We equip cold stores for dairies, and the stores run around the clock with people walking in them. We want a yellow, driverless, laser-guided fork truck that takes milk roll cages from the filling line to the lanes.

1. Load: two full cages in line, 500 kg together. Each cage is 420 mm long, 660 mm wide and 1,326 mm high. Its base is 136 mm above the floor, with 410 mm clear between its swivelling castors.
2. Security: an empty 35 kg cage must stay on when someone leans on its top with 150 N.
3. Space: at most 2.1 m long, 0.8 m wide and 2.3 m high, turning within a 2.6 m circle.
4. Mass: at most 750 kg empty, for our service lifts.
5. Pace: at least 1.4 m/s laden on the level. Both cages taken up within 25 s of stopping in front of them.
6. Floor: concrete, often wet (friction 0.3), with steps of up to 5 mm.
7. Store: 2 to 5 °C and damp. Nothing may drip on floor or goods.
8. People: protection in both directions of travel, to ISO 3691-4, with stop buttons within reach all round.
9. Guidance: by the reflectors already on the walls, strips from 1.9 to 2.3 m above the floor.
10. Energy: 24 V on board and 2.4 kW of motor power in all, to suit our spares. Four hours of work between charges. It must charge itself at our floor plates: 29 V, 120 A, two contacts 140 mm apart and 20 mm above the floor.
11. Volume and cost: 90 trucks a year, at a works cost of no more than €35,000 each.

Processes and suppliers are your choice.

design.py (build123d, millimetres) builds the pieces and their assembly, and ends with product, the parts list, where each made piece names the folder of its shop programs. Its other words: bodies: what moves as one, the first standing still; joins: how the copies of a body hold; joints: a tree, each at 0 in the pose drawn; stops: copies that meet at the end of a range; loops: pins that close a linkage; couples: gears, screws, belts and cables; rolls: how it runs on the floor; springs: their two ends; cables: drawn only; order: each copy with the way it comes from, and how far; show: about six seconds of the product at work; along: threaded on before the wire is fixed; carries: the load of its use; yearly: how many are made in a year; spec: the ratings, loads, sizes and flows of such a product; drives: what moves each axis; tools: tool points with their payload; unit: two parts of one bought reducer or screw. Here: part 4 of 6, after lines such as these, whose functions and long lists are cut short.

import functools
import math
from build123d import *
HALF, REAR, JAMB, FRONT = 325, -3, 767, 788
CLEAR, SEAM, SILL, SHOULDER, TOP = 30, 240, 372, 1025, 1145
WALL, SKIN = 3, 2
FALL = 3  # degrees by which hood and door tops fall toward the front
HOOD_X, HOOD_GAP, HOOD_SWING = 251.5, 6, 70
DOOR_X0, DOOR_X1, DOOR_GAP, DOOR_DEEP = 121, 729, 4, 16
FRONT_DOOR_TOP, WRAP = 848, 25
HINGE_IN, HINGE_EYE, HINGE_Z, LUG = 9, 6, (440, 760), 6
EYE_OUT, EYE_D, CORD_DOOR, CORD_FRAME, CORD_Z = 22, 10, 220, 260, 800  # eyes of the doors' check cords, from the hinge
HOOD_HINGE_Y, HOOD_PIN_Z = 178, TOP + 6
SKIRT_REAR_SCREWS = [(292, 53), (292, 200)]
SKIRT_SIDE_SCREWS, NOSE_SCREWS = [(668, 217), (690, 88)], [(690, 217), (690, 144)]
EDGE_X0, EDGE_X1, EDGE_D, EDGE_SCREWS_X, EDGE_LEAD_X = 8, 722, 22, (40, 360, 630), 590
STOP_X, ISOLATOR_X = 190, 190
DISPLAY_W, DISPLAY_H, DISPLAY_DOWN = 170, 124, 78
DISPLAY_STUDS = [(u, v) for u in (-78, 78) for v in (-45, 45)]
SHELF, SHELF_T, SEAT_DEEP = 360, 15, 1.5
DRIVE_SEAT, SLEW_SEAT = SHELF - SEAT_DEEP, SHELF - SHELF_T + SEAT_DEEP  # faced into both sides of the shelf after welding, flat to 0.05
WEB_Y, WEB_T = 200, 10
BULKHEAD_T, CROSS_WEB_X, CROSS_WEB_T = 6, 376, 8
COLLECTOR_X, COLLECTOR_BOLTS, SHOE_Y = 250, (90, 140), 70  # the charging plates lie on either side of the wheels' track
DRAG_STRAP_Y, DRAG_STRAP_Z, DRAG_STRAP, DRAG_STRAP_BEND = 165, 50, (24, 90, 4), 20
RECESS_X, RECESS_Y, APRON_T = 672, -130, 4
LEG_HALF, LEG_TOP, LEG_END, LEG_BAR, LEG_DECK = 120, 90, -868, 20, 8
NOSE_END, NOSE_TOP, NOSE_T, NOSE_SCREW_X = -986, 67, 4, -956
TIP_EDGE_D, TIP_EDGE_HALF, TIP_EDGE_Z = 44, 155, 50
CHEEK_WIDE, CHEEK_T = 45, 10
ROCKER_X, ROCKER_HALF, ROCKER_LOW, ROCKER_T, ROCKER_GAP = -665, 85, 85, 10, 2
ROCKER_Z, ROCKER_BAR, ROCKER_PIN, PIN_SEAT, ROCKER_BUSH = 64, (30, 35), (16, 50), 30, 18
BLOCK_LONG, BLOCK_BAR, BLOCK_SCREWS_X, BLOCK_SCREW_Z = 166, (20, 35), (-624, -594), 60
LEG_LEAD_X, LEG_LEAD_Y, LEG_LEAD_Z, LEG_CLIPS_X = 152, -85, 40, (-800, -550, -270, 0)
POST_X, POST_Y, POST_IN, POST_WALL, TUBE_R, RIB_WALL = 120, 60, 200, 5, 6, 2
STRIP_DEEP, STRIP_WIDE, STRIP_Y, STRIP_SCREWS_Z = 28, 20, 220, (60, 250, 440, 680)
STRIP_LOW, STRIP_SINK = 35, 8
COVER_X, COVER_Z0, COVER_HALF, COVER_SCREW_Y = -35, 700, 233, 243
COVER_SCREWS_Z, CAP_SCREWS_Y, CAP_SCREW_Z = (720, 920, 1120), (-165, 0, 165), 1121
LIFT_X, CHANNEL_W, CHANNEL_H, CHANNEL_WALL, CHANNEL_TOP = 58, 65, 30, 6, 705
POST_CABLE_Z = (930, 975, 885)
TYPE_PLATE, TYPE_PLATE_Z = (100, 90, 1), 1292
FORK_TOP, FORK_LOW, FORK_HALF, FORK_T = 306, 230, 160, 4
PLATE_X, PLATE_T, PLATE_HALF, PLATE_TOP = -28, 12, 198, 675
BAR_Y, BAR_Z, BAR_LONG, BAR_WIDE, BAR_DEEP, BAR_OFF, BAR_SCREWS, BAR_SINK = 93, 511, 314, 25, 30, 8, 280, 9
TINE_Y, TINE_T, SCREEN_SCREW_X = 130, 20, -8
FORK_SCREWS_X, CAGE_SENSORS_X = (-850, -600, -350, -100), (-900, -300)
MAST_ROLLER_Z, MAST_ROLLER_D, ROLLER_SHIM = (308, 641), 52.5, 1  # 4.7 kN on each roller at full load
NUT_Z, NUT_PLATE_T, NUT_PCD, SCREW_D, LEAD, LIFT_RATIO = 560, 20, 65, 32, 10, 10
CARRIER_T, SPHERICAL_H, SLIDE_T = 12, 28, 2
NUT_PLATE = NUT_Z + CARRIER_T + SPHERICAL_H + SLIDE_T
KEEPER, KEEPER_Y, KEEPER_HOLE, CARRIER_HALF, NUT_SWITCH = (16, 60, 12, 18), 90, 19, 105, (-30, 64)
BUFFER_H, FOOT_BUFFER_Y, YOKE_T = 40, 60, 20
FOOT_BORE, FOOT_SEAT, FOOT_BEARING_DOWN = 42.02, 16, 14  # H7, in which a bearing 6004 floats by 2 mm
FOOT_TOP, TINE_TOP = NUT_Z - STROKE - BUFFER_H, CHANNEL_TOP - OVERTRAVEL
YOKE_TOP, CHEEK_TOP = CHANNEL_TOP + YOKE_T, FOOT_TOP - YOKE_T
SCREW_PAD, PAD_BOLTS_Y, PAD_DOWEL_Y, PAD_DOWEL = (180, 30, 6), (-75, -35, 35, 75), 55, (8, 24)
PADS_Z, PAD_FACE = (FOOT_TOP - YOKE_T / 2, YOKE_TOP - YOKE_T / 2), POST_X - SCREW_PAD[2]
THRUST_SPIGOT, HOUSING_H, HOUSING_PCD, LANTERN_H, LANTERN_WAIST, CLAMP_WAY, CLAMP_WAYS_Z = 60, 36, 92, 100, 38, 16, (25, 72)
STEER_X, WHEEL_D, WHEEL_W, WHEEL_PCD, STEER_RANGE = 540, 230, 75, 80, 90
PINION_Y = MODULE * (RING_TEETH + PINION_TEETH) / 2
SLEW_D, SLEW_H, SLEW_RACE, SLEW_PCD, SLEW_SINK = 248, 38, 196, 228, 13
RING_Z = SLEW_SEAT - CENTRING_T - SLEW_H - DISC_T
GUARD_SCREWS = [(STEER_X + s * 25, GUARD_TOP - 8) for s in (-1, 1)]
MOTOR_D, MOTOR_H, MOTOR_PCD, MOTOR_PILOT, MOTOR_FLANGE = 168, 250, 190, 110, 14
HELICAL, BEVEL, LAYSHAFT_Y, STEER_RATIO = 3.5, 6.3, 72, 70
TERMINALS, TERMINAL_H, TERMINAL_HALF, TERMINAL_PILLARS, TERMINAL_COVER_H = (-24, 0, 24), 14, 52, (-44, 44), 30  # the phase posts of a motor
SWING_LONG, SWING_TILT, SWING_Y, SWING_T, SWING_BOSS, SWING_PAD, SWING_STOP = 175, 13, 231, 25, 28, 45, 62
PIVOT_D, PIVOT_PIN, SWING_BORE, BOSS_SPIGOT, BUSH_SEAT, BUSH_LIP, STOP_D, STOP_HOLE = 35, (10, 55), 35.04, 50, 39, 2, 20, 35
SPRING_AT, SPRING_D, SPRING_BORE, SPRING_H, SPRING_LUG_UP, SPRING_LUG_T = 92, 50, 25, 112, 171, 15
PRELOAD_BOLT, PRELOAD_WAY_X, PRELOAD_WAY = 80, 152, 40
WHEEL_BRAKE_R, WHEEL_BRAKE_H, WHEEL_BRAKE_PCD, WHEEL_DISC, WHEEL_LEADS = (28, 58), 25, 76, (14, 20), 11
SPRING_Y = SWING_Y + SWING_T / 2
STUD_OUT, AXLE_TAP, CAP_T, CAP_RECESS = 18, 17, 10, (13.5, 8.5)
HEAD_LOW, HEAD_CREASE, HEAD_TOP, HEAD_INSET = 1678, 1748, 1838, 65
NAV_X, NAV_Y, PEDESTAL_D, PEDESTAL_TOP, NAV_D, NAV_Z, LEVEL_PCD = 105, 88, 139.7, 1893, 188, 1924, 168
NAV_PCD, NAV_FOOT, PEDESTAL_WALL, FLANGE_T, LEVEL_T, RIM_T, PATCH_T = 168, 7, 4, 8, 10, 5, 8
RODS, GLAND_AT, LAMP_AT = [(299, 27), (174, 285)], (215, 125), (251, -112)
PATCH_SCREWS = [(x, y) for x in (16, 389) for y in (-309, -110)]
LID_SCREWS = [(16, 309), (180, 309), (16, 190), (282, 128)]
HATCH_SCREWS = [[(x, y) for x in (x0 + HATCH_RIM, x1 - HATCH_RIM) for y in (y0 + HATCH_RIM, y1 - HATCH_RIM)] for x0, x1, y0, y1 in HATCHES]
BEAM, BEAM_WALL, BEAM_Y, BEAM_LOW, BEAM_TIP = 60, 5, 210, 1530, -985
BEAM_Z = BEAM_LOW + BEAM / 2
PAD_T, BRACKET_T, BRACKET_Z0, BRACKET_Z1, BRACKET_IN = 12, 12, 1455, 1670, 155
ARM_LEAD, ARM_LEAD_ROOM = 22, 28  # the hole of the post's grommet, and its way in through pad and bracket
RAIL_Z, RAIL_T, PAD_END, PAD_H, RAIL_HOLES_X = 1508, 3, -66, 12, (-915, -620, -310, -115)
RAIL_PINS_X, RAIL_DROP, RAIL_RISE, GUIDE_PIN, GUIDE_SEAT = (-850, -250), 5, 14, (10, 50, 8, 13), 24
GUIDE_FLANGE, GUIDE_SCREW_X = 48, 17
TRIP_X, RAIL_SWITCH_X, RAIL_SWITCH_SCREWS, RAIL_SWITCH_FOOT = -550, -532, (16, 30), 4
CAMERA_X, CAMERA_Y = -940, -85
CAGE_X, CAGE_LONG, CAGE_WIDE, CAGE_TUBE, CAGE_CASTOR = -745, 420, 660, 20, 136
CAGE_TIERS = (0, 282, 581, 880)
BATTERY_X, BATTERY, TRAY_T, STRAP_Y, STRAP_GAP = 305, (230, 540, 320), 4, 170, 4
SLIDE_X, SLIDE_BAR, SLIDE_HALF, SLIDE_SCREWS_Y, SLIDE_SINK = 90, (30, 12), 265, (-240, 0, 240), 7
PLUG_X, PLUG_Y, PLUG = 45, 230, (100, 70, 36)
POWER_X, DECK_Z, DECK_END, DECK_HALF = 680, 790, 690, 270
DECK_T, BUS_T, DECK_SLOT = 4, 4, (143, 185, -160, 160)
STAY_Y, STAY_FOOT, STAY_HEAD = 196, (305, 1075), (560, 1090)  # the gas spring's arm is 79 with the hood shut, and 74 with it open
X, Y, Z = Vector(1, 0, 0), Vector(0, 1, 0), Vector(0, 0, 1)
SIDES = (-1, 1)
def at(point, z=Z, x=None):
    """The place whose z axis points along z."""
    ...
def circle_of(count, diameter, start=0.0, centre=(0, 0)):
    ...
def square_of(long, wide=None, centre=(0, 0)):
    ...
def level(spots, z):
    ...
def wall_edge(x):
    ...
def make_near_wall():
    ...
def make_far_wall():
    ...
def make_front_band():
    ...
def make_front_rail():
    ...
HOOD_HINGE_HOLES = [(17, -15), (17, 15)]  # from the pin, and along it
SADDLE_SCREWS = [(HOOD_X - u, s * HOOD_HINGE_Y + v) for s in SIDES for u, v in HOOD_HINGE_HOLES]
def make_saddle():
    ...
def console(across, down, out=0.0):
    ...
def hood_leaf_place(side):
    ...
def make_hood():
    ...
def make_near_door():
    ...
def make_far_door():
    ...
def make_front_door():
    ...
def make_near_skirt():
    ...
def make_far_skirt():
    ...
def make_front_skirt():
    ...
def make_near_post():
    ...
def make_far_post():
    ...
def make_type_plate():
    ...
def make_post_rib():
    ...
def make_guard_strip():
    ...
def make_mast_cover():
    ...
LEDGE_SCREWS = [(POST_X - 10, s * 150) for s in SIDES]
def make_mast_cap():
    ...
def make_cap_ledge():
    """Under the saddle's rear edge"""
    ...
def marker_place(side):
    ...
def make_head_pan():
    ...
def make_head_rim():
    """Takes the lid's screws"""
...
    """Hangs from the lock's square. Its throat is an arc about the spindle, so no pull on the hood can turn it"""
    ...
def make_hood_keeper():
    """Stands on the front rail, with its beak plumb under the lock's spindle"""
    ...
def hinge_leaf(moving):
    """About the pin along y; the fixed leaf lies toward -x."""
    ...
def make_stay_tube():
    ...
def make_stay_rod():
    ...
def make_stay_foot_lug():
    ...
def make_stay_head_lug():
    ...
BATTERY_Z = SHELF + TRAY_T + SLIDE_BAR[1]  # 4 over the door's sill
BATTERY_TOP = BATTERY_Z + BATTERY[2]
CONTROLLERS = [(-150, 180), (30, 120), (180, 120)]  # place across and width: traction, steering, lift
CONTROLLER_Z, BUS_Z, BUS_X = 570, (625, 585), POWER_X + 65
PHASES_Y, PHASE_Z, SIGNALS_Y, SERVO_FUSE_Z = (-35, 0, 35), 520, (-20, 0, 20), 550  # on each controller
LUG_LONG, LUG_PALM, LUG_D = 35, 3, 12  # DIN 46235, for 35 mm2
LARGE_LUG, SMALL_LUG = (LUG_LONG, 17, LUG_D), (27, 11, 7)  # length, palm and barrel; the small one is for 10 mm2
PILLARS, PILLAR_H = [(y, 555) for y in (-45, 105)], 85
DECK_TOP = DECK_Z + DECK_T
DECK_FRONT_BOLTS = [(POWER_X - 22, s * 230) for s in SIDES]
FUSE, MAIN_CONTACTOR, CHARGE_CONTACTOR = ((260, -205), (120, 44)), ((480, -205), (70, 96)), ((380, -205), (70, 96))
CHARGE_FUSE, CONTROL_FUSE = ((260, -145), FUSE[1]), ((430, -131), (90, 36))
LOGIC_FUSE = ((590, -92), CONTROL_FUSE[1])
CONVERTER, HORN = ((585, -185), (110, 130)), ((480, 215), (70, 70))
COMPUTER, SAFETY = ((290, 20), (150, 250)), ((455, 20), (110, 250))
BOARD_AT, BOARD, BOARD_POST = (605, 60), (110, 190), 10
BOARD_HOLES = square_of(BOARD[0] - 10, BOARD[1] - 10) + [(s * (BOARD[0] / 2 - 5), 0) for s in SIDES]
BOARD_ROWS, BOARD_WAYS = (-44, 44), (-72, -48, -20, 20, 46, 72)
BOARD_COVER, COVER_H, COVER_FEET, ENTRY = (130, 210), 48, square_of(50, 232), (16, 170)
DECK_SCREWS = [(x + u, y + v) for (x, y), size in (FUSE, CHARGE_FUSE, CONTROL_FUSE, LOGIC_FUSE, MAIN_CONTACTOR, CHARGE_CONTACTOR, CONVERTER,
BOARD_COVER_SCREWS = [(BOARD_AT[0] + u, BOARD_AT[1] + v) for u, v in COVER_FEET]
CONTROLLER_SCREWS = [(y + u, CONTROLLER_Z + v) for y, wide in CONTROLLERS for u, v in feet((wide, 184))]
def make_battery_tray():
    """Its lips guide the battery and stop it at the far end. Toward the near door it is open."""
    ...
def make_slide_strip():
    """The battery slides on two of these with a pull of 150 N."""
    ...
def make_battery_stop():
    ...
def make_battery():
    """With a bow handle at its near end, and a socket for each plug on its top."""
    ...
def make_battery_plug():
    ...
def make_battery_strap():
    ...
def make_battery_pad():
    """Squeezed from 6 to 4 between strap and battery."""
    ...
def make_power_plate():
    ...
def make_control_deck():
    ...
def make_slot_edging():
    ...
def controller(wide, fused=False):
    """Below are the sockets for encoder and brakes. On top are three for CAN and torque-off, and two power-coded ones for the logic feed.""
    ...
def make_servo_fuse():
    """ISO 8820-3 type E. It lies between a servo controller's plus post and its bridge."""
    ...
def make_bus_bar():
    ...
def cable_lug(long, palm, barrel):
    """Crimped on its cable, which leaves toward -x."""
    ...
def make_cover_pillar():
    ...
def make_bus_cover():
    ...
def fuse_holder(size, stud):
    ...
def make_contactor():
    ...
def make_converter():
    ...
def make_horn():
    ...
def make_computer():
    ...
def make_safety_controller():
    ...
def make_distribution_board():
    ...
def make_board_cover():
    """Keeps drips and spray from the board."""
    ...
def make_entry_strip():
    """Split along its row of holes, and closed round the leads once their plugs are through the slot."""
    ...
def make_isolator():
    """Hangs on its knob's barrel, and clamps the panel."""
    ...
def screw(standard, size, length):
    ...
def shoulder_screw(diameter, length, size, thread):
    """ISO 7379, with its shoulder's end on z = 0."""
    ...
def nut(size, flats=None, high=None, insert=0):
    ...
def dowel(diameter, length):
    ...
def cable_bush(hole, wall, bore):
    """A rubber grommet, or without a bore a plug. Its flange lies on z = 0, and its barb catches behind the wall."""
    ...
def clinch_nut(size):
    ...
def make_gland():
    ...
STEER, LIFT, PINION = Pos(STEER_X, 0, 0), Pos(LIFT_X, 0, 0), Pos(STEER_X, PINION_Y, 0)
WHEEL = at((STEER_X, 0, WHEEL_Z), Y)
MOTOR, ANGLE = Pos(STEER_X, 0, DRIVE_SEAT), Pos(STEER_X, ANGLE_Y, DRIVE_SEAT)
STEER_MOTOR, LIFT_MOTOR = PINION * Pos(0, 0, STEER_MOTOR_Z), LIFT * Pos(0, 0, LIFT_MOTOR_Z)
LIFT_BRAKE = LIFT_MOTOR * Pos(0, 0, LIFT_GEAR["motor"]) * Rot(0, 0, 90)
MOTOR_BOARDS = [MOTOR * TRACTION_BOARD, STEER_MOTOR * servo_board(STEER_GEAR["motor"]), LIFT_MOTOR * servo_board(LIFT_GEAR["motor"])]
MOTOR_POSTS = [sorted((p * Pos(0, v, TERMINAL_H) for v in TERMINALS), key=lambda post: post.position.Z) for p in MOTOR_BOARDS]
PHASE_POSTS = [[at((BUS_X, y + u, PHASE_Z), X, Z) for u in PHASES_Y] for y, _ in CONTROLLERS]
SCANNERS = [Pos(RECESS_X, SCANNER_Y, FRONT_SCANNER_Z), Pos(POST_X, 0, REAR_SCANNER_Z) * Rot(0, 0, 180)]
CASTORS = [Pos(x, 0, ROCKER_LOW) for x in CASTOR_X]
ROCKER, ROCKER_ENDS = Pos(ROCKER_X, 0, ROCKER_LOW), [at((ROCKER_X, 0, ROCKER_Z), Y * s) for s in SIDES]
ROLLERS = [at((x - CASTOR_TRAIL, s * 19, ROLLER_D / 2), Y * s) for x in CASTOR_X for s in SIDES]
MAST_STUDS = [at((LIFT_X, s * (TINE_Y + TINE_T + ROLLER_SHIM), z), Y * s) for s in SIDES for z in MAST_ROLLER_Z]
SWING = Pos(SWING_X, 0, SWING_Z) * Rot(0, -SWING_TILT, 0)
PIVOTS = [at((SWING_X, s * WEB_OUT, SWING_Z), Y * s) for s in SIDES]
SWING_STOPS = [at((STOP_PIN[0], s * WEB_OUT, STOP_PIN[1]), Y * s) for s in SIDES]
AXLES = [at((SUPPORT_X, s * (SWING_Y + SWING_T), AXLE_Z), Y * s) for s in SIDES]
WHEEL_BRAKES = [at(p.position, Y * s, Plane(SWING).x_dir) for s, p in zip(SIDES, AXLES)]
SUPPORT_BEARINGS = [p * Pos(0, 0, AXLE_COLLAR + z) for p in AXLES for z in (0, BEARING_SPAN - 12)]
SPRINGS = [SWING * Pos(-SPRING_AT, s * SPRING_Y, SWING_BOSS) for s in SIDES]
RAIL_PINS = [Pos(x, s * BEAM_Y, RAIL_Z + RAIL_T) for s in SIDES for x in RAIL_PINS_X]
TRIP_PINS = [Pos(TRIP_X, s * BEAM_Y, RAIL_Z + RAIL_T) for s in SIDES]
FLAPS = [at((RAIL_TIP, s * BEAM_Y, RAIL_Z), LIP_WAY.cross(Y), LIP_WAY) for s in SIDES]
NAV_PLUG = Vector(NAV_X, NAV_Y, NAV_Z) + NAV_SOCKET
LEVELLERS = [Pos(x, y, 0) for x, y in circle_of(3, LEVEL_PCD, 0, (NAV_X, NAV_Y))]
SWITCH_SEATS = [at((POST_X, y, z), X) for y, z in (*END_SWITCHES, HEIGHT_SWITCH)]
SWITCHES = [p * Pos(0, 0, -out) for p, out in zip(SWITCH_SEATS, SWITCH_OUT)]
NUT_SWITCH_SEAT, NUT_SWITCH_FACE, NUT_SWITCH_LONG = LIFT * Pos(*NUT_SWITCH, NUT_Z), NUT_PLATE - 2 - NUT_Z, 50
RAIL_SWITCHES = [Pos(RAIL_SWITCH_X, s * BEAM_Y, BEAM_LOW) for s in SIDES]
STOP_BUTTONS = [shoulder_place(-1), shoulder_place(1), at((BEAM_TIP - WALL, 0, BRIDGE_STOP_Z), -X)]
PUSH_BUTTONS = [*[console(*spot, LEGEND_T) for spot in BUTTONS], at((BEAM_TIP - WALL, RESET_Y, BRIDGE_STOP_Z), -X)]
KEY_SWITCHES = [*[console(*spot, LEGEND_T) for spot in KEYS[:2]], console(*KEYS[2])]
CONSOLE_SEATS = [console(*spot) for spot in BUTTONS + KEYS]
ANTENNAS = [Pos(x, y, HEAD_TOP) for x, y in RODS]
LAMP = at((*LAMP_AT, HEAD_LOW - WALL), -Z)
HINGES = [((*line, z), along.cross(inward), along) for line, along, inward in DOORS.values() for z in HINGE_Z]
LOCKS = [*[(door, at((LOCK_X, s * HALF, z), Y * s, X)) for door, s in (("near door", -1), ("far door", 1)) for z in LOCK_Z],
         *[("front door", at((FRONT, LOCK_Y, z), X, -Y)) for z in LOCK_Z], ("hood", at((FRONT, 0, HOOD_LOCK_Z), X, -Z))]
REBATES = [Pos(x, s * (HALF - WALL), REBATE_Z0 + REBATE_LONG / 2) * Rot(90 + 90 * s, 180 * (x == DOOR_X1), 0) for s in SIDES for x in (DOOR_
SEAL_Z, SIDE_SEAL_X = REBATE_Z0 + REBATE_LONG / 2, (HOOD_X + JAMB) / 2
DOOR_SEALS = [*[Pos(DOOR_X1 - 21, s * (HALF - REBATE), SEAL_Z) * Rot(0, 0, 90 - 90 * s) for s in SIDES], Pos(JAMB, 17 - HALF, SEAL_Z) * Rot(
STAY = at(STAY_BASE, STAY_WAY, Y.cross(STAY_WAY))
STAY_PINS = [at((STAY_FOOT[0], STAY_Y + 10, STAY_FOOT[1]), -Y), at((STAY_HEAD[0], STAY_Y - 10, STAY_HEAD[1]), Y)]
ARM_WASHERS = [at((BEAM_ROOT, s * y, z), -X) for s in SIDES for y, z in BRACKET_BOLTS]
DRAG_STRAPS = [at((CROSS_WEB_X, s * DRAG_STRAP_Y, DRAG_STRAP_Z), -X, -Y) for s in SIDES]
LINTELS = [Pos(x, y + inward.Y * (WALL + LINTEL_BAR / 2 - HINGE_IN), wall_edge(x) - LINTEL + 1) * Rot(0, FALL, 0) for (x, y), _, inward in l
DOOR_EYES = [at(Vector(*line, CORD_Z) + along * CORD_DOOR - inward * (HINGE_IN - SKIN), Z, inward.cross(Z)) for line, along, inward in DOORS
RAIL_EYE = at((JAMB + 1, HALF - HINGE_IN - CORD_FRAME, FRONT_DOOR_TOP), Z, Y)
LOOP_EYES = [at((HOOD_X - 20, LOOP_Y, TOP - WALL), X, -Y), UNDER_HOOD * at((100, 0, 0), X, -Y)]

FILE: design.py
BUSHES = {  # hole, wall, bore, the pieces that they sit in, places
    "Bulkhead bush": (PLUG_WAY, BULKHEAD_T, 5.1, ["Bulkhead-1"] * 3, [at((POST_X, y, z), -X) for y, z in BULKHEAD_LEADS]),
    "Leg bush": (PLUG_WAY, LEG_DECK, 5.1, ["Leg deck-1"], [at((LEG_LEAD_X, LEG_LEAD_Y, LEG_TOP - LEG_DECK), -Z)]),
    "Shaft bush": (40, SHELF_T, 37, ["Shelf-1"] * 2, [Pos(BAY_X, y, SHELF) for y in BAY_HOLES_Y]),
    "Shelf bush": (24, SHELF_T, 20, ["Shelf-1"] * 3, [Pos(x, y, SHELF) for x, y in SHELF_LEADS]),
    "Shelf plug": (PRELOAD_WAY, SHELF_T, 0, ["Shelf-1"] * 2, [Pos(PRELOAD_WAY_X, s * SPRING_Y, SHELF) for s in SIDES]),
    "Post bush": (25, POST_WALL, 21, ["Near post-1"] * 3 + ["Far post-1"] * 3, [at((POST_X, s * (POST_IN + POST_Y / 2), z), X) for s in SIDES for z in POST_CABLE_Z]),
    "Arm bush": (ARM_LEAD, POST_WALL, 18, ["Near post-1", "Far post-1"], [at((0, s * STRIP_Y, BEAM_Z), -X) for s in SIDES]),
    "Loop bush": (PLUG_WAY, WALL, 6.1, ["Cable eye-1", "Cable eye-2"], [p * Pos(0, EYE_OUT, WALL) for p in LOOP_EYES]),
    "Beam bush": (PLUG_WAY, BEAM_WALL, 8, ["Near beam-1"], [at((CAMERA_LEAD_X, BEAM / 2 - BEAM_Y, BEAM_Z), Y)]),
    "Bridge bush": (20, BEAM_WALL, 16, ["Far beam-1"], [Pos(*BRIDGE_LEAD, BEAM_LOW + BEAM)]),
    "Beam plug": (18, BEAM_WALL, 0, ["Near beam-1"] * 3 + ["Far beam-1"] * 3, [Pos(x, s * BEAM_Y, BEAM_LOW + BEAM) for s in SIDES for x in (*RAIL_PINS_X, TRIP_X)]),
}
CLINCHED = {  # self-clinching nuts M5, by the sheet that they sit in
    "Mast cover": [at((COVER_X + SKIN, y, CAP_SCREW_Z), X) for y in CAP_SCREWS_Y],
    "Saddle": [at((x, y, TOP - WALL), -Z) for x, y in SADDLE_SCREWS],
    "Head pan": [Pos(x, y, HEAD_LOW + WALL) for spots in HATCH_SCREWS for x, y in spots],
    "Power plate": [at((POWER_X - DECK_T, y, z), -X) for y, z in CONTROLLER_SCREWS + PILLARS],
    "Control deck": [at((x, y, DECK_Z), -Z) for x, y in DECK_SCREWS + BOARD_COVER_SCREWS],
}
on_deck = lambda unit: Pos(*unit[0], DECK_TOP)
on_plate = lambda y: at((POWER_X, y, CONTROLLER_Z), X, Y)
LUGS = [at((BUS_X + BUS_T, CONTROLLERS[0][0], z), X, Y) for z in BUS_Z]
BOARD_Z = DECK_Z + BOARD_POST
BOARD_POSTS = [(BOARD_AT[0] + u, BOARD_AT[1] + v) for u, v in BOARD_HOLES]


def down(spots, z, way=Z):
    return [at(spot, way) for spot in level(spots, z)]


def behind(places, depth):
    """On the far side of a panel, facing away from it."""
    return [p * Pos(0, 0, -depth) * Rot(180, 0, 0) for p in places]


SCREWS = {  # standard, size, length, places. All are of class 8.8 or better; they and the plain nuts go in with thread locker.
    "Castor screw": ("ISO10642", 8, 20, [ROCKER * p for p in down(CASTOR_BOLTS, ROCKER_T)]),
    "Rocker screw": ("ISO10642", 8, 20, [ROCKER * p for p in down(ROCKER_BOLTS, ROCKER_T)]),
    "Block screw": ("ISO7380", 8, 35, [at((x, s * LEG_HALF, BLOCK_SCREW_Z), Y * s) for s in SIDES for x in BLOCK_SCREWS_X]),
    "Nose screw": ("ISO7380", 6, 12, down(NOSE_TOP_SCREWS, NOSE_TOP)),
    "Tip edge screw": ("ISO4762", 5, 12, [at((NOSE_END + NOSE_T, y, TIP_EDGE_Z - 5), X) for y in (-60, 60)]),
    "Collector screw": ("ISO4762", 6, 20, down(square_of(*COLLECTOR_BOLTS, (COLLECTOR_X, 0)), LEG_TOP - LEG_DECK - 14, -Z)),
    "Drag strap screw": ("ISO7380", 6, 12, [p * Pos(0, 0, DRAG_STRAP[2]) for p in DRAG_STRAPS]),
    "Axle screw": ("ISO7380", 8, 16, [p * Pos(0, 0, AXLE_COLLAR + BEARING_SPAN + 2) for p in AXLES]),
    "Wheel brake screw": ("ISO4762", 6, 35, [p * q for p in WHEEL_BRAKES for q in down(circle_of(3, WHEEL_BRAKE_PCD), -SWING_T, -Z)]),
    "Spring screw": ("ISO4762", 8, 12, SPRINGS),
    "Preload bolt": ("ISO4017", 12, PRELOAD_BOLT, [p * Pos(0, 0, SPRING_H + 2 * CAP_T - CAP_RECESS[1] + PRELOAD_BOLT) for p in SPRINGS]),
    "Ring bolt": ("ISO4762", 10, 60, [STEER * p for p in down(RING_BOLTS, SLEW_Z + SLEW_H - 4 - SLEW_SINK)]),
    "Steering limit screw": ("ISO4762", 10, 10, [STEER * p for p in down(STEER_STOPS, RING_Z, -Z)]),
    "Wheel bolt": ("ISO4762", 10, 25, [WHEEL * p for p in down(circle_of(5, WHEEL_PCD), -7, -Z)]),
    "Slewing bolt": ("ISO4762", 10, 40, down(SLEW_BOLTS, SHELF)),
    "Steering stop screw": ("ISO4762", 6, 20, [at((CROSS_WEB_X, y, STEER_STOP_Z), -X) for y in STOP_SCREWS_Y]),
    "Guard screw": ("ISO4762", 6, 12, [at((x, WEB_OUT + SKIN, z), Y) for x, z in GUARD_SCREWS]),

    "Motor bolt": ("ISO4762", 8, 25, down(MOTOR_BOLTS, DRIVE_SEAT + MOTOR_FLANGE)),
    "Steering gear screw": ("ISO4762", 6, 20, down(STEER_GEAR_BOLTS, DRIVE_SEAT + 10)),
    "Encoder screw": ("ISO4762", 6, 20, down(ANGLE_BOLTS, DRIVE_SEAT + 10)),
    "Pinion screw": ("ISO4762", 8, 16, down([(STEER_X, PINION_Y)], RING_Z - 3, -Z)),
    "Foot bolt": ("ISO4762", 10, 30, [at((POST_X + BULKHEAD_T, y, PADS_Z[0]), X) for y in PAD_BOLTS_Y]),
    "Yoke bolt": ("ISO4762", 10, 30, [at((POST_X + BULKHEAD_T, y, PADS_Z[1]), X) for y in PAD_BOLTS_Y]),
    "Ball nut screw": ("ISO4762", 8, 25, [LIFT * p for p in down(NUT_BOLTS, NUT_Z - 14, -Z)]),
    "Lantern screw": ("ISO4762", 6, 60, [LIFT * p for p in down(circle_of(4, HOUSING_PCD), LANTERN_Z + 10)]),
    "Lift gear screw": ("ISO4762", 6, 20, [LIFT * p for p in down(circle_of(4, HOUSING_PCD, 45), LIFT_GEAR_Z + 10)]),
    "Fork screw": ("ISO10642", 5, 12, down([(x, s * TINE_MID) for x in FORK_SCREWS_X for s in SIDES], FORK_TOP)),
    "Screen screw": ("ISO4762", 5, 10, down([(SCREEN_SCREW_X, s * TINE_MID) for s in SIDES], PLATE_TOP + SKIN)),
    "Sensor screw": ("ISO10642", 4, 12, down([(x, s * 22) for x in CAGE_SENSORS_X for s in SIDES], FORK_TOP)),
    "Bar screw": ("ISO4762", 8, 40, [at((PLATE_X - BAR_OFF - BAR_DEEP + BAR_SINK, y, z), -X) for y, z in BAR_SPOTS]),
    "Scanner screw": ("ISO4762", 5, 12, [p * at((-wall, y, z), -X) for p, wall in zip(SCANNERS, (APRON_T, BULKHEAD_T)) for y, z in SCANNER_SCREWS]),
    "Strap screw": ("ISO4762", 8, 16, down(STRAP_BOLTS, SHELF + WALL)),
    "Slide screw": ("ISO4762", 5, 16, down([(BATTERY_X + x, y) for x, y in SLIDE_BOLTS], BATTERY_Z - SLIDE_SINK)),
    "Battery stop screw": ("ISO4762", 8, 16, down([(BATTERY_X + x, y) for x, y in BATTERY_STOP_BOLTS], SHELF + TRAY_T)),
    "Power plate screw": ("ISO4762", 6, 16, down(POWER_BOLTS, SHELF + DECK_T)),
    "Controller screw": ("ISO4762", 5, 12, [at((POWER_X + 4, y, z), X) for y, z in CONTROLLER_SCREWS]),
    "Bus bar screw": ("ISO4762", 6, 12, [at((BUS_X + BUS_T, y, z), X) for z in BUS_Z for y, _ in CONTROLLERS[1:]]),
    "Lug screw": ("ISO4762", 6, 16, [p * Pos(0, 0, LUG_PALM) for p in LUGS]),
    "Phase screw": ("ISO4762", 6, 14, [p * Pos(0, 0, LUG_PALM) for posts in PHASE_POSTS for p in posts]),
    "Terminal screw": ("ISO4762", 6, 14, [p * Pos(0, 0, LUG_PALM) for posts in MOTOR_POSTS for p in posts]),
    "Terminal cover screw": ("ISO7380", 5, 10, [p * Pos(0, v, TERMINAL_COVER_H + SKIN) for p in MOTOR_BOARDS for v in TERMINAL_PILLARS]),
    "Bus cover screw": ("ISO7380", 5, 10, [at((POWER_X + PILLAR_H + SKIN, y, z), X) for y, z in PILLARS]),
    "Unit screw": ("ISO4762", 5, 12, down(DECK_SCREWS, DECK_TOP + 4) + down(BOARD_COVER_SCREWS, DECK_TOP + SKIN)),
    "Board screw": ("ISO4762", 3, 6, down(BOARD_POSTS, BOARD_Z + 1.6)),
    "Deck screw": ("ISO4762", 6, 14, [*down(DECK_FRONT_BOLTS, DECK_TOP), *[at((POST_X + BULKHEAD_T + DECK_T, y, DECK_BOLT_Z), X) for y in DECK_BOLTS_Y]]),
    "Arm bolt": ("ISO4017", 10, 25, [p * Pos(0, 0, 2) for p in ARM_WASHERS]),
    "Rail switch screw": ("ISO10642", 4, 10, [p * at((x, 0, -RAIL_SWITCH_FOOT), -Z) for p in RAIL_SWITCHES for x in RAIL_SWITCH_SCREWS]),
    "Guide bush screw": ("ISO10642", 4, 10, [p * at((s * GUIDE_SCREW_X, 0, RAIL_RISE), -Z) for p in RAIL_PINS for s in SIDES]),
    "Camera screw": ("ISO7380", 5, 10, down([(CAMERA_X, CAMERA_Y + y) for y in (-30, 30)], CAMERA_TOP + 12)),
    "Camera bracket screw": ("ISO7380", 5, 8, [at((x, BEAM / 2 - BEAM_Y + WALL, BEAM_Z - 10), Y) for x in CAMERA_SCREWS_X]),
    "Lid screw": ("ISO7380", 5, 8, down(LID_SCREWS, HEAD_TOP)),
    "Patch screw": ("ISO4762", 5, 20, down(PATCH_SCREWS, HEAD_TOP + PATCH_T + 5)),
    "Navigation screw": ("ISO4762", 6, 16, down(circle_of(3, NAV_PCD, 60, (NAV_X, NAV_Y)), NAV_Z + NAV_FOOT)),
    "Hatch screw": ("ISO7380", 5, 10, [p for spots in HATCH_SCREWS for p in down(spots, HEAD_LOW - WALL, -Z)]),
    "Edge screw": ("ISO7380", 5, 10, [at((x, s * (HALF - WALL), CLEAR + EDGE_D / 2), Y * -s) for s in SIDES for x in EDGE_SCREWS_X]),
    "Skirt screw": ("ISO7380", 5, 8, [p for s in SIDES for p in (*[at((x, s * HALF, z), Y * s) for x, z in SKIRT_SIDE_SCREWS + NOSE_SCREWS],
                                                                  *[at((REAR, s * y, z), -X) for y, z in SKIRT_REAR_SCREWS])]),
    "Strip screw": ("ISO4762", 5, 25, [at((STRIP_SINK - STRIP_DEEP, s * STRIP_Y, z), -X) for s in SIDES for z in STRIP_SCREWS_Z]),
    "Cover screw": ("ISO7380", 5, 8, [at((-SKIN, s * COVER_SCREW_Y, z), -X) for s in SIDES for z in COVER_SCREWS_Z]),
    "Cap screw": ("ISO7380", 5, 8, [*[at((COVER_X - WALL, y, CAP_SCREW_Z), -X) for y in CAP_SCREWS_Y], *down(LEDGE_SCREWS, TOP)]),
    "Saddle hinge screw": ("ISO7380", 5, 12, down(SADDLE_SCREWS, TOP + 5)),
    "Hood hinge screw": ("ISO7380", 5, 16, [hood_leaf_place(s) * Pos(u, v, -1) for s in SIDES for u, v in HOOD_HINGE_HOLES]),
    "Cam screw": ("ISO7380", 5, 8, behind([p for _, p in LOCKS], CAM_DEEP + 3)),
}
NUTS = {  # what is bought, its sizes, places
    "Stud nut": ("ISO4032 M16", (16,), [*behind(SWING_STOPS, WEB_T), *behind(AXLES, SWING_T), *behind(MAST_STUDS, TINE_T + ROLLER_SHIM)]),
    "Preload nut": ("ISO4032 M12", (12,), [p * Pos(0, 0, SPRING_LUG_UP + SPRING_LUG_T) for p in SPRINGS]),
    "Switch nut": ("ISO4035 M12x1", (12, 18, 6), [p for s in SWITCH_SEATS for p in (s * Rot(180, 0, 0), s * Pos(0, 0, BULKHEAD_T))] + [NUT_SWITCH_SEAT * Rot(180, 0, 0), NUT_SWITCH_SEAT * Pos(0, 0, CARRIER_T)]),
    "Rail nut": ("ISO7040 M8", (8, 13, 6.8, 2.4), behind(RAIL_PINS + TRIP_PINS, RAIL_T)),
    "Levelling nut": ("ISO4032 M8", (8,), [*[p * Pos(0, 0, PEDESTAL_TOP) for p in LEVELLERS], *behind(LEVELLERS, FLANGE_T - PEDESTAL_TOP)]),
    "Display nut": ("ISO10511 M4", (4, 7, 3.2, 1.8), behind([console(u, DISPLAY_DOWN + v) for u, v in DISPLAY_STUDS], SKIN)),
    "Hinge nut": ("ISO7040 M5", (5, 8, 4.7, 1.5), behind(SCREWS["Hood hinge screw"][3], 5 + SKIN)),
    "Gland nut": ("lock nut M16 x 1.5 for cable glands", (16, 22, 4), behind([Pos(*GLAND_AT, HEAD_TOP)], WALL)),
    "Panel nut": ("panel nut M22 x 1.5", (22, 27, 5), behind([*STOP_BUTTONS, PUSH_BUTTONS[-1], *ANTENNAS, LAMP], WALL)),
    "Console nut": ("panel nut M22 x 1.5", (22, 27, 5), behind(CONSOLE_SEATS, SKIN)),
    "Lock nut": ("panel nut M22 x 1.5", (22, 27, 5), behind([p for _, p in LOCKS], SKIN)),
}


def screws(name):
    return [place * screw(*SCREWS[name][:3]) for place in SCREWS[name][3]]


def nuts(name):
    return [place * nut(*NUTS[name][1]) for place in NUTS[name][2]]


def bushes(name):
    return each(BUSHES[name][-1], cable_bush(*BUSHES[name][:3]))


def each(places, piece):
    return [place * piece for place in places]


if __name__ == "__main__":
    assembly = Compound(children=[
        Pos(0, 0, SHELF) * make_shelf(),  # Shelf-1
        *each([at((0, y, 0), -Y, X) for y in (-WEB_Y, WEB_OUT)], make_side_web()),  # Side web
        at((POST_X, 0, 0), X, Y) * make_bulkhead(),  # Bulkhead-1
        *each([at((POST_X, 0, z), -X, -Y) for z in PADS_Z], make_screw_pad()),  # Screw pad
        at((CROSS_WEB_X, 0, 0), X, Y) * make_cross_web(),  # Cross web-1
        Location() * make_apron(),  # Apron-1
        *each([at((0, y, 0), -Y, X) for y in (WALL + LUG - HALF, HALF - WALL)], make_skirt_post()),  # Skirt post
        *each([at((LUG, 0, 0), -X, -Y), at((0, 0, 0), X, Y)], make_corner_plate()),  # Corner plate
        *each([p * Pos(0, s * (WEB_OUT - SPRING_Y), SPRING_LUG_UP) * Rot(0, 0, 90 - 90 * s) for s, p in zip(SIDES, SPRINGS)], make_spring_lug()),  # Spring lug
        *each([at((0, y, 0), -Y, X) for y in (LEG_BAR - LEG_HALF, LEG_HALF)], make_leg_bar()),  # Leg bar
        Pos(0, 0, LEG_TOP) * make_leg_deck(),  # Leg deck-1
        Location() * make_leg_nose(),  # Leg nose-1
        *each([at((0, y, 0), -Y, X) for y in (LEG_BAR - LEG_HALF, LEG_HALF - LEG_BAR + CHEEK_T)], make_leg_cheek()),  # Leg cheek
        Location() * make_near_post(),  # Near post-1
        Location() * make_far_post(),  # Far post-1
        at((POST_X / 2, POST_IN, TYPE_PLATE_Z), -Y, X) * make_type_plate(),  # Type plate-1
        *each([Pos(0, s * STRIP_Y, TOP) for s in SIDES], make_post_rib()),  # Post rib
        *each([at((0, 0, 0), -X, -Y), at((-PAD_T, 0, 0), X, Y)], make_arm_pad()),  # Arm pad
        *each([Pos(LIFT_X, s * POST_IN, CLEAR) * Rot(0, 0, 90 + 90 * s) for s in SIDES], make_lift_channel()),  # Lift channel
        Pos(BATTERY_X, 0, SHELF) * make_battery_tray(),  # Battery tray-1
        at((0, STAY_Y + 10 + LUG, 0), -Y, X) * make_stay_foot_lug(),  # Stay foot lug-1
        Location() * make_near_wall(),  # Near wall-1
        Location() * make_far_wall(),  # Far wall-1
        Location() * make_front_band(),  # Front band-1
        Location() * make_front_rail(),  # Front rail-1
        Location() * make_saddle(),  # Saddle-1
        Pos(0, 0, TOP - WALL) * make_cap_ledge(),  # Cap ledge-1
        at((0, LUG / 2, 0), -Y, X) * make_hood_keeper(),  # Hood keeper-1
        *each(REBATES, make_door_rebate()),  # Door rebate
        *each(LINTELS, make_lintel_bar()),  # Lintel bar
        *each([*DOOR_EYES, RAIL_EYE], make_eye_tab()),  # Eye tab
        *each(LOOP_EYES, make_cable_eye()),  # Cable eye
        *each([at(*hinge) for hinge in HINGES], make_frame_lug()),  # Frame lug
        Location() * make_head_pan(),  # Head pan-1
        Pos(0, 0, HEAD_TOP - WALL - RIM_T) * make_head_rim(),  # Head rim-1
        ROCKER * make_rocker_plate(),  # Rocker plate-1
        ROCKER * make_rocker_beam(),  # Rocker beam-1
        *each([p * Pos(0, 0, BEAM_HALF - PIN_SEAT) for p in ROCKER_ENDS], dowel(*ROCKER_PIN)),  # Rocker pin
        *each([Pos(ROCKER_X, s * (BLOCK_Y + BLOCK_BAR[0] / 2), ROCKER_Z) for s in SIDES], make_rocker_block()),  # Rocker block
        *each(behind(ROCKER_ENDS, -BLOCK_Y), flanged_bush(ROCKER_PIN[0], ROCKER_BUSH, 17, 24, 1)),  # Rocker bush
        *each(CASTORS, make_castor_plate()),  # Castor plate
        *each(CASTORS, make_castor_fork()),  # Castor fork
        *each(ROLLERS, make_load_roller()),  # Load roller
        Pos(NOSE_END, 0, TIP_EDGE_Z) * make_tip_edge(),  # Tip edge-1
        Pos(COLLECTOR_X, 0, LEG_TOP - LEG_DECK) * make_collector(),  # Collector-1
        *each([Pos(COLLECTOR_X, s * SHOE_Y, LEG_TOP - LEG_DECK) for s in SIDES], make_charging_shoe()),  # Charging shoe
        SWING * at((0, 0, 0), -Y, X) * make_swing_pivot(),  # Swing pivot-1
        *each(SWING_STOPS, make_swing_stop()),  # Swing stop
        *each([SWING * at((0, y, 0), -Y, X) for y in (-SWING_Y - SWING_T, SWING_Y)], make_swing_arm()),  # Swing arm
        *each(PIVOTS, make_swing_boss()),  # Swing boss
        *each([p * Pos(0, 0, BOSS_OUT) for p in PIVOTS], flanged_bush(PIVOT_D, BUSH_SEAT, 16, 47, BUSH_LIP)),  # Swing bush
        *each([SWING * Pos(0, s * SPRING_Y, -PIVOT_PIN[1] / 2) for s in SIDES], sleeve(6, *PIVOT_PIN, 1)),  # Pivot pin
        *each(AXLES, make_support_axle()),  # Support axle
        *each(SUPPORT_BEARINGS, sleeve(20, 27, 12)),  # Wheel bearing inner ring
        *each(SUPPORT_BEARINGS, sleeve(27.1, 42, 12)),  # Wheel bearing outer ring
        *each([p * Pos(0, 0, AXLE_COLLAR + 12) for p in AXLES], make_bearing_spacer()),  # Bearing spacer
        *each([p * Pos(0, 0, AXLE_COLLAR + BEARING_SPAN / 2) for p in AXLES], make_support_hub()),  # Support hub
        *each([p * Pos(0, 0, AXLE_COLLAR + BEARING_SPAN / 2) for p in AXLES], make_support_tyre()),  # Support tyre
        *each(WHEEL_BRAKES, make_wheel_brake()),  # Wheel brake
        *each(WHEEL_BRAKES, make_wheel_encoder()),  # Wheel encoder
        *each([*[p * Pos(0, 0, AXLE_COLLAR + BEARING_SPAN) for p in AXLES], PINION * Pos(0, 0, RING_Z - 3)], sleeve(8.4, 24, 2)),  # End washer
        *each([p * Pos(0, 0, CAP_T) for p in SPRINGS], make_wheel_spring()),  # Wheel spring
        *each([*behind(SPRINGS, -CAP_T), *[p * Pos(0, 0, CAP_T + SPRING_H) for p in SPRINGS]], make_spring_cap()),  # Spring cap
        STEER * at((0, 0, SLEW_SEAT), -Z) * make_centring_plate(),  # Centring plate-1
        STEER * Pos(0, 0, SLEW_Z) * make_slewing_outer_ring(),  # Slewing outer ring-1
        STEER * Pos(0, 0, SLEW_Z) * make_slewing_inner_ring(),  # Slewing inner ring-1
        STEER * Pos(0, 0, RING_Z) * make_ring_disc(),  # Ring disc-1
        STEER * make_gearbox_housing(),  # Gearbox housing-1
        STEER * make_gearbox_input(),  # Gearbox input-1
        STEER * Pos(0, LAYSHAFT_Y, 0) * make_gearbox_layshaft(),  # Gearbox layshaft-1
        WHEEL * make_gearbox_output(),  # Gearbox output-1
        *each([WHEEL * Pos(0, 0, z) for z in (25, 84)], make_taper_bearing()),  # Gearbox bearing
        WHEEL * make_wheel_centre(),  # Wheel centre-1
        WHEEL * make_drive_tyre(),  # Drive tyre-1
        Pos(CROSS_WEB_X + CROSS_WEB_T, 0, STEER_STOP_Z) * make_steering_stop(),  # Steering stop-1
        MOTOR * make_traction_stator(),  # Traction stator-1
        MOTOR * make_traction_rotor(),  # Traction rotor-1
        MOTOR * Pos(0, 0, MOTOR_H) * make_traction_brake(),  # Traction brake-1
        MOTOR * Pos(0, 0, MOTOR_H + BRAKE_H) * make_encoder(),  # Traction encoder-1
        PINION * Pos(0, 0, DRIVE_SEAT) * gear_housing(**STEER_GEAR),  # Steering gear housing-1
        PINION * Pos(0, 0, DRIVE_SEAT) * gear_output(**STEER_GEAR),  # Steering gear output-1
        STEER_MOTOR * servo_stator(**STEER_GEAR),  # Steering stator-1
        STEER_MOTOR * servo_rotor(**STEER_GEAR),  # Steering rotor-1
        STEER_MOTOR * Pos(0, 0, STEER_GEAR["motor"]) * make_encoder(),  # Steering encoder-1
        PINION * Pos(0, 0, RING_Z - 1) * make_steering_pinion(),  # Steering pinion-1
        STEER * make_pinion_guard(),  # Pinion guard-1
        ANGLE * make_angle_encoder(),  # Angle encoder-1
        ANGLE * Rot(0, 0, -90) * make_angle_pinion(),  # Angle pinion-1
        at((PLATE_X, 0, 0), X, Y) * make_carriage_plate(),  # Carriage plate-1
        *each([at((0, s * TINE_MID, 0), -Y, X) for s in SIDES], make_tine()),  # Tine
        LIFT * Pos(0, 0, NUT_PLATE) * make_nut_plate(),  # Nut plate-1
        Location() * make_carriage_screen(),  # Carriage screen-1
        Location() * make_fork_heel(),  # Fork heel-1
        Location() * make_fork_cover(),  # Fork cover-1
        *each([Pos(x, 0, FORK_TOP - FORK_T) for x in CAGE_SENSORS_X], make_cage_sensor()),  # Cage sensor
        *each([at((PLATE_X - BAR_OFF - BAR_DEEP, s * BAR_Y, BAR_Z), -X, Z) for s in SIDES], make_buffer_bar()),  # Buffer bar
        *each([at((PLATE_X, y, z), -X) for y, z in BAR_SPOTS], make_bar_spacer()),  # Bar spacer
        *each(behind(MAST_STUDS, 0), sleeve(16.2, 40, ROLLER_SHIM)),  # Roller shim
        *each(MAST_STUDS, make_mast_roller_stud()),  # Mast roller stud
        *each([p * Pos(0, 0, ROLLER_GAP - 21.1) for p in MAST_STUDS], make_mast_roller()),  # Mast roller
        LIFT * make_ball_screw(),  # Ball screw-1
        LIFT * Pos(0, 0, NUT_Z) * make_ball_nut(),  # Ball nut-1
        LIFT * Pos(0, 0, NUT_Z - 14) * make_safety_nut(),  # Safety nut-1
        LIFT * Pos(0, 0, NUT_Z) * make_nut_carrier(),  # Nut carrier-1
        *each([LIFT * Pos(0, s * KEEPER_Y, NUT_Z + CARRIER_T) for s in SIDES], shoulder_screw(*KEEPER)),  # Keeper
        NUT_SWITCH_SEAT * at((0, 0, NUT_SWITCH_FACE), -Z) * barrel_switch(NUT_SWITCH_LONG),  # Nut switch-1
        LIFT * Pos(0, 0, NUT_Z + CARRIER_T) * spherical_washer(False),  # Spherical washer-1
        LIFT * Pos(0, 0, NUT_Z + CARRIER_T) * spherical_washer(True),  # Spherical seat-1
        LIFT * Pos(0, 0, NUT_PLATE - SLIDE_T) * sleeve(54, 78, SLIDE_T),  # Slide washer-1
        LIFT * Pos(0, 0, FOOT_TOP) * make_screw_foot(),  # Screw foot-1
        LIFT * Pos(0, 0, FOOT_TOP - FOOT_BEARING_DOWN) * sleeve(20, 27, 12),  # Foot bearing inner ring-1
        LIFT * Pos(0, 0, FOOT_TOP - FOOT_BEARING_DOWN) * sleeve(27.1, 42, 12),  # Foot bearing outer ring-1
        LIFT * Pos(0, 0, FOOT_TOP - FOOT_SEAT) * sleeve(35, 41.5, FOOT_SEAT - FOOT_BEARING_DOWN),  # Foot bearing spring-1
        LIFT * Pos(0, 0, CHANNEL_TOP) * make_screw_yoke(),  # Screw yoke-1
        *each([at((POST_X + BULKHEAD_T, PAD_DOWEL_Y, z), -X) for z in PADS_Z], dowel(*PAD_DOWEL)),  # Pad dowel

        *each([Pos(LIFT_X, s * FOOT_BUFFER_Y, FOOT_TOP) for s in SIDES], make_buffer()),  # Buffer
        LIFT * Pos(0, 0, YOKE_TOP) * make_thrust_housing(),  # Thrust housing-1
        *each([LIFT * Pos(0, 0, THRUST_Z + z) for z in (0, 15)], sleeve(25, 37, 15)),  # Thrust bearing inner ring
        *each([LIFT * Pos(0, 0, THRUST_Z + z) for z in (0, 15)], sleeve(37.1, 52, 15)),  # Thrust bearing outer ring
        LIFT * Pos(0, 0, THRUST_Z + 30) * make_bearing_nut(),  # Bearing nut-1
        LIFT * Pos(0, 0, LANTERN_Z) * make_lantern(),  # Lantern-1
        LIFT * Pos(0, 0, SCREW_END - 30) * make_coupling(),  # Coupling-1
        LIFT * Pos(0, 0, LIFT_GEAR_Z) * gear_housing(**LIFT_GEAR),  # Lift gear housing-1
        LIFT * Pos(0, 0, LIFT_GEAR_Z) * gear_output(**LIFT_GEAR),  # Lift gear output-1
        LIFT_MOTOR * servo_stator(**LIFT_GEAR),  # Lift stator-1
        LIFT_MOTOR * servo_rotor(**LIFT_GEAR, braked=True),  # Lift rotor-1
        LIFT_BRAKE * make_lift_brake(),  # Lift brake-1
        LIFT_BRAKE * Pos(0, 0, LIFT_BRAKE_H) * make_encoder(),  # Lift encoder-1
        *each(SWITCHES[:2], barrel_switch()),  # End switch
        SWITCHES[2] * barrel_switch(),  # Height switch-1
        *each(SCANNERS, make_scanner_housing()),  # Scanner housing
        *each(SCANNERS, make_scanner_optics()),  # Scanner optics
        *each(SCANNERS, make_scanner_window()),  # Scanner window
        Pos(BATTERY_X, 0, BATTERY_Z) * make_battery(),  # Battery-1
        *each([Pos(BATTERY_X + PLUG_X, s * PLUG_Y, BATTERY_TOP + PLUG[2] / 2) for s in SIDES], make_battery_plug()),  # Battery plug
        *each([Pos(BATTERY_X + s * SLIDE_X, 0, BATTERY_Z) for s in SIDES], make_slide_strip()),  # Slide strip
        Pos(BATTERY_X, 0, SHELF) * make_battery_stop(),  # Battery stop-1
        *each([Pos(BATTERY_X, s * STRAP_Y, SHELF) for s in SIDES], make_battery_strap()),  # Battery strap
        *each([Pos(x, y, BATTERY_TOP + STRAP_GAP) for y in (-STRAP_Y, STRAP_Y) for x in (BATTERY_X - 88, BATTERY_X + 88)], make_battery_pad()),  # Battery pad
        Location() * make_power_plate(),  # Power plate-1
        on_plate(CONTROLLERS[0][0]) * controller(CONTROLLERS[0][1]),  # Traction controller-1
        *each([on_plate(y) for y, _ in CONTROLLERS[1:]], controller(CONTROLLERS[1][1], fused=True)),  # Servo controller
        *each([on_plate(y) * Pos(0, SERVO_FUSE_Z - CONTROLLER_Z, 55) for y, _ in CONTROLLERS[1:]], make_servo_fuse()),  # Servo fuse
        *each([at((BUS_X, 0, z), X, Y) for z in BUS_Z], make_bus_bar()),  # Bus bar
        *each(LUGS + PHASE_POSTS[0] + MOTOR_POSTS[0], cable_lug(*LARGE_LUG)),  # Cable lug
        *each([p for posts in PHASE_POSTS[1:] + MOTOR_POSTS[1:] for p in posts], cable_lug(*SMALL_LUG)),  # Servo lug
        *each([p * Pos(0, 0, TERMINAL_COVER_H) for p in MOTOR_BOARDS], make_terminal_cover()),  # Terminal cover
        *each([at((POWER_X, y, z), X) for y, z in PILLARS], make_cover_pillar()),  # Cover pillar
        at((POWER_X + PILLAR_H, 0, 0), X, Y) * make_bus_cover(),  # Bus cover-1
        Location() * make_control_deck(),  # Control deck-1
        Pos(0, 0, DECK_Z) * make_slot_edging(),  # Slot edging-1
        on_deck(FUSE) * fuse_holder(FUSE[1], 18),  # Main fuse-1
        on_deck(CHARGE_FUSE) * fuse_holder(CHARGE_FUSE[1], 18),  # Charge fuse-1
        on_deck(CONTROL_FUSE) * fuse_holder(CONTROL_FUSE[1], 10),  # Control fuse-1
        on_deck(LOGIC_FUSE) * fuse_holder(LOGIC_FUSE[1], 10),  # Logic fuse-1
        *each([on_deck(MAIN_CONTACTOR), on_deck(CHARGE_CONTACTOR)], make_contactor()),  # Contactor
        on_deck(CONVERTER) * make_converter(),  # Converter-1
        on_deck(HORN) * make_horn(),  # Horn-1
        on_deck(COMPUTER) * make_computer(),  # Vehicle computer-1
        on_deck(SAFETY) * make_safety_controller(),  # Safety controller-1
        *each(down(BOARD_POSTS, DECK_Z), sleeve(3, 4.2, BOARD_POST)),  # Stand-off
        Pos(*BOARD_AT, BOARD_Z) * make_distribution_board(),  # Distribution board-1
        Pos(*BOARD_AT, DECK_TOP) * make_board_cover(),  # Board cover-1
        *each([Pos(*BOARD_AT, DECK_TOP) * Pos(x, 0, COVER_H) for x in BOARD_ROWS], make_entry_strip()),  # Entry strip
        Pos(ISOLATOR_X, 0, TOP - WALL) * make_isolator(),  # Isolator-1
        Pos(ISOLATOR_X, 0, TOP) * make_isolator_knob(),  # Isolator knob-1
        *each([at((-PAD_T, 0, 0), -X, -Y), at((BEAM_ROOT, 0, 0), X, Y)], make_arm_bracket()),  # Arm bracket
        *each(ARM_WASHERS, sleeve(10.5, 20, 2)),  # Arm washer
        Pos(0, -BEAM_Y, BEAM_Z) * make_near_beam(),  # Near beam-1
        Pos(0, BEAM_Y, BEAM_Z) * make_far_beam(),  # Far beam-1
        Location() * make_bridge(),  # Bridge-1
        *each([p * Pos(0, 0, RAIL_GAP) for p in RAIL_PINS], make_guide_bush()),  # Guide bush
        *each(RAIL_PINS, shoulder_screw(*GUIDE_PIN)),  # Guide pin
        *each(TRIP_PINS, shoulder_screw(*GUIDE_PIN)),  # Trip pin
        *each(RAIL_PINS, make_rail_spring()),  # Rail spring
        *each(RAIL_SWITCHES, make_rail_switch()),  # Rail switch
        *each([Pos(0, s * BEAM_Y, RAIL_Z) for s in SIDES], make_hold_down_rail()),  # Hold-down rail
        *each([Pos(0, s * BEAM_Y, RAIL_Z) for s in SIDES], make_hold_down_pad()),  # Hold-down pad
        *each(FLAPS, make_rail_flap()),  # Rail flap
        Location() * make_camera_bracket(),  # Camera bracket-1
        Pos(CAMERA_X, CAMERA_Y, CAMERA_TOP + 12 - WALL) * make_cage_camera(),  # Cage camera-1
        *each(STOP_BUTTONS, make_stop_button()),  # Stop button
        *each(PUSH_BUTTONS, make_push_button()),  # Push button
        *each(KEY_SWITCHES, make_key_switch()),  # Key switch
        *each(CONSOLE_SEATS[:6], make_legend_holder()),  # Legend holder
        Pos(0, 0, HEAD_TOP - WALL) * make_head_lid(),  # Head lid-1
        Pos(NAV_X, NAV_Y, HEAD_TOP) * make_pedestal(),  # Pedestal-1
        Pos(NAV_X, NAV_Y, PEDESTAL_TOP - FLANGE_T) * make_pedestal_flange(),  # Pedestal flange-1
        *each([p * Pos(0, 0, NAV_Z - 50) for p in LEVELLERS], dowel(8, 50)),  # Levelling stud
        Pos(NAV_X, NAV_Y, NAV_Z - LEVEL_T) * make_levelling_plate(),  # Levelling plate-1
        Pos(NAV_X, NAV_Y, NAV_Z) * make_navigation_scanner(),  # Navigation scanner-1
        at(NAV_PLUG, Y) * make_navigation_plug(),  # Navigation plug-1
        Pos(*GLAND_AT, HEAD_TOP) * make_gland(),  # Gland-1
        *each(ANTENNAS, make_rod_antenna()),  # Rod antenna
        Pos(0, 0, HEAD_TOP) * make_patch_plate(),  # Patch plate-1
        Pos(0, 0, HEAD_TOP + PATCH_T) * make_patch_antenna(),  # Patch antenna-1
        Pos(0, 0, HEAD_LOW - WALL) * make_head_hatch(),  # Head hatch-1
        Pos(0, 0, HEAD_LOW - WALL) * make_far_hatch(),  # Far hatch-1
        LAMP * make_lamp(),  # Lamp-1
        *each([marker_place(s) for s in SIDES], make_marker_lamp()),  # Marker lamp
        Location() * make_near_skirt(),  # Near skirt-1
        Location() * make_far_skirt(),  # Far skirt-1
        Location() * make_front_skirt(),  # Front skirt-1
        *each([at((0, s * HALF, CLEAR + EDGE_D / 2), Z * s, X) for s in SIDES], make_side_edge()),  # Side edge
        *each([Pos(0, s * STRIP_Y, 0) for s in SIDES], make_guard_strip()),  # Guard strip
        Location() * make_mast_cover(),  # Mast cover-1
        *each([p for places in CLINCHED.values() for p in places], clinch_nut(5)),  # Clinch nut
        *each(down(DECK_FRONT_BOLTS, DECK_Z - DECK_T, -Z), clinch_nut(6)),  # Deck nut
        Location() * make_mast_cap(),  # Mast cap-1
        Location() * make_near_door(),  # Near door-1
        Location() * make_far_door(),  # Far door-1
        Location() * make_front_door(),  # Front door-1
        *each([Pos(0, 0, LUG) * at(*hinge) for hinge in HINGES], make_door_lug()),  # Door lug
        *each([Pos(hinge[0]) * Pos(0, 0, 1.5 * LUG + 0.2) for hinge in HINGES], make_hinge_pin()),  # Hinge pin
        *each(DOOR_SEALS, make_door_seal()),  # Door seal
        *each([p * Pos(300, s * 11, 0) for s, p in zip(SIDES, LINTELS)], top_seal(540, DOOR_GAP + 1)),  # Lintel seal
        Pos(FRONT - 11, 0, FRONT_DOOR_TOP) * Rot(0, 0, 90) * top_seal(2 * (HALF - WRAP), DOOR_GAP),  # Rail seal-1
        Location() * make_gutter_seal(),  # Gutter seal-1
        *each([p for _, p in LOCKS], make_lock_barrel()),  # Lock barrel
        *each([p for _, p in LOCKS], make_lock_spindle()),  # Lock spindle
        *each([p * Pos(0, 0, -CAM_DEEP) for _, p in LOCKS[:6]], make_lock_cam()),  # Lock cam
        LOCKS[6][1] * Pos(0, 0, -CAM_DEEP) * make_hood_hook(),  # Hood hook-1
        Location() * make_hood(),  # Hood-1
        at((0, STAY_Y - 10, 0), -Y, X) * make_stay_head_lug(),  # Stay head lug-1
        Pos(FRONT, 0, wall_edge(FRONT)) * Rot(0, 0, 90) * make_front_seal(),  # Front seal-1
        *each([Pos(SIDE_SEAL_X, s * HALF, wall_edge(SIDE_SEAL_X)) * Rot(0, FALL, 0) * Rot(0, 0, 90 + 90 * s) for s in SIDES], make_side_seal()),  # Side seal
        *each([Pos(HOOD_X, s * HOOD_HINGE_Y, HOOD_PIN_Z) for s in SIDES], hinge_leaf(False)),  # Saddle leaf
        *each([hood_leaf_place(s) for s in SIDES], hinge_leaf(True)),  # Hood leaf
        STAY * make_stay_tube(),  # Stay tube-1
        STAY * make_stay_rod(),  # Stay rod-1
        *each(STAY_PINS, shoulder_screw(8, 20, 6, 11)),  # Stay pin
        console(0, DISPLAY_DOWN) * make_display(),  # Display-1
        console(0, DISPLAY_DOWN) * make_screen(),  # Screen-1
        Pos(CAGE_X, 0, FORK_TOP) * make_roll_cage(),  # Roll cage-1
        *each([Pos(CAGE_X, 0, FORK_TOP + CAGE_TUBE + z) for z in CAGE_TIERS], make_milk_tier()),  # Milk
        *each(DRAG_STRAPS, make_drag_strap()),  # Drag strap
        *bushes("Bulkhead bush"),  # Bulkhead bush
        *bushes("Leg bush"),  # Leg bush
        *bushes("Shaft bush"),  # Shaft bush
        *bushes("Shelf bush"),  # Shelf bush
        *bushes("Shelf plug"),  # Shelf plug
        *bushes("Post bush"),  # Post bush
        *bushes("Arm bush"),  # Arm bush
        *bushes("Loop bush"),  # Loop bush
        *bushes("Beam bush"),  # Beam bush
        *bushes("Bridge bush"),  # Bridge bush
        *bushes("Beam plug"),  # Beam plug
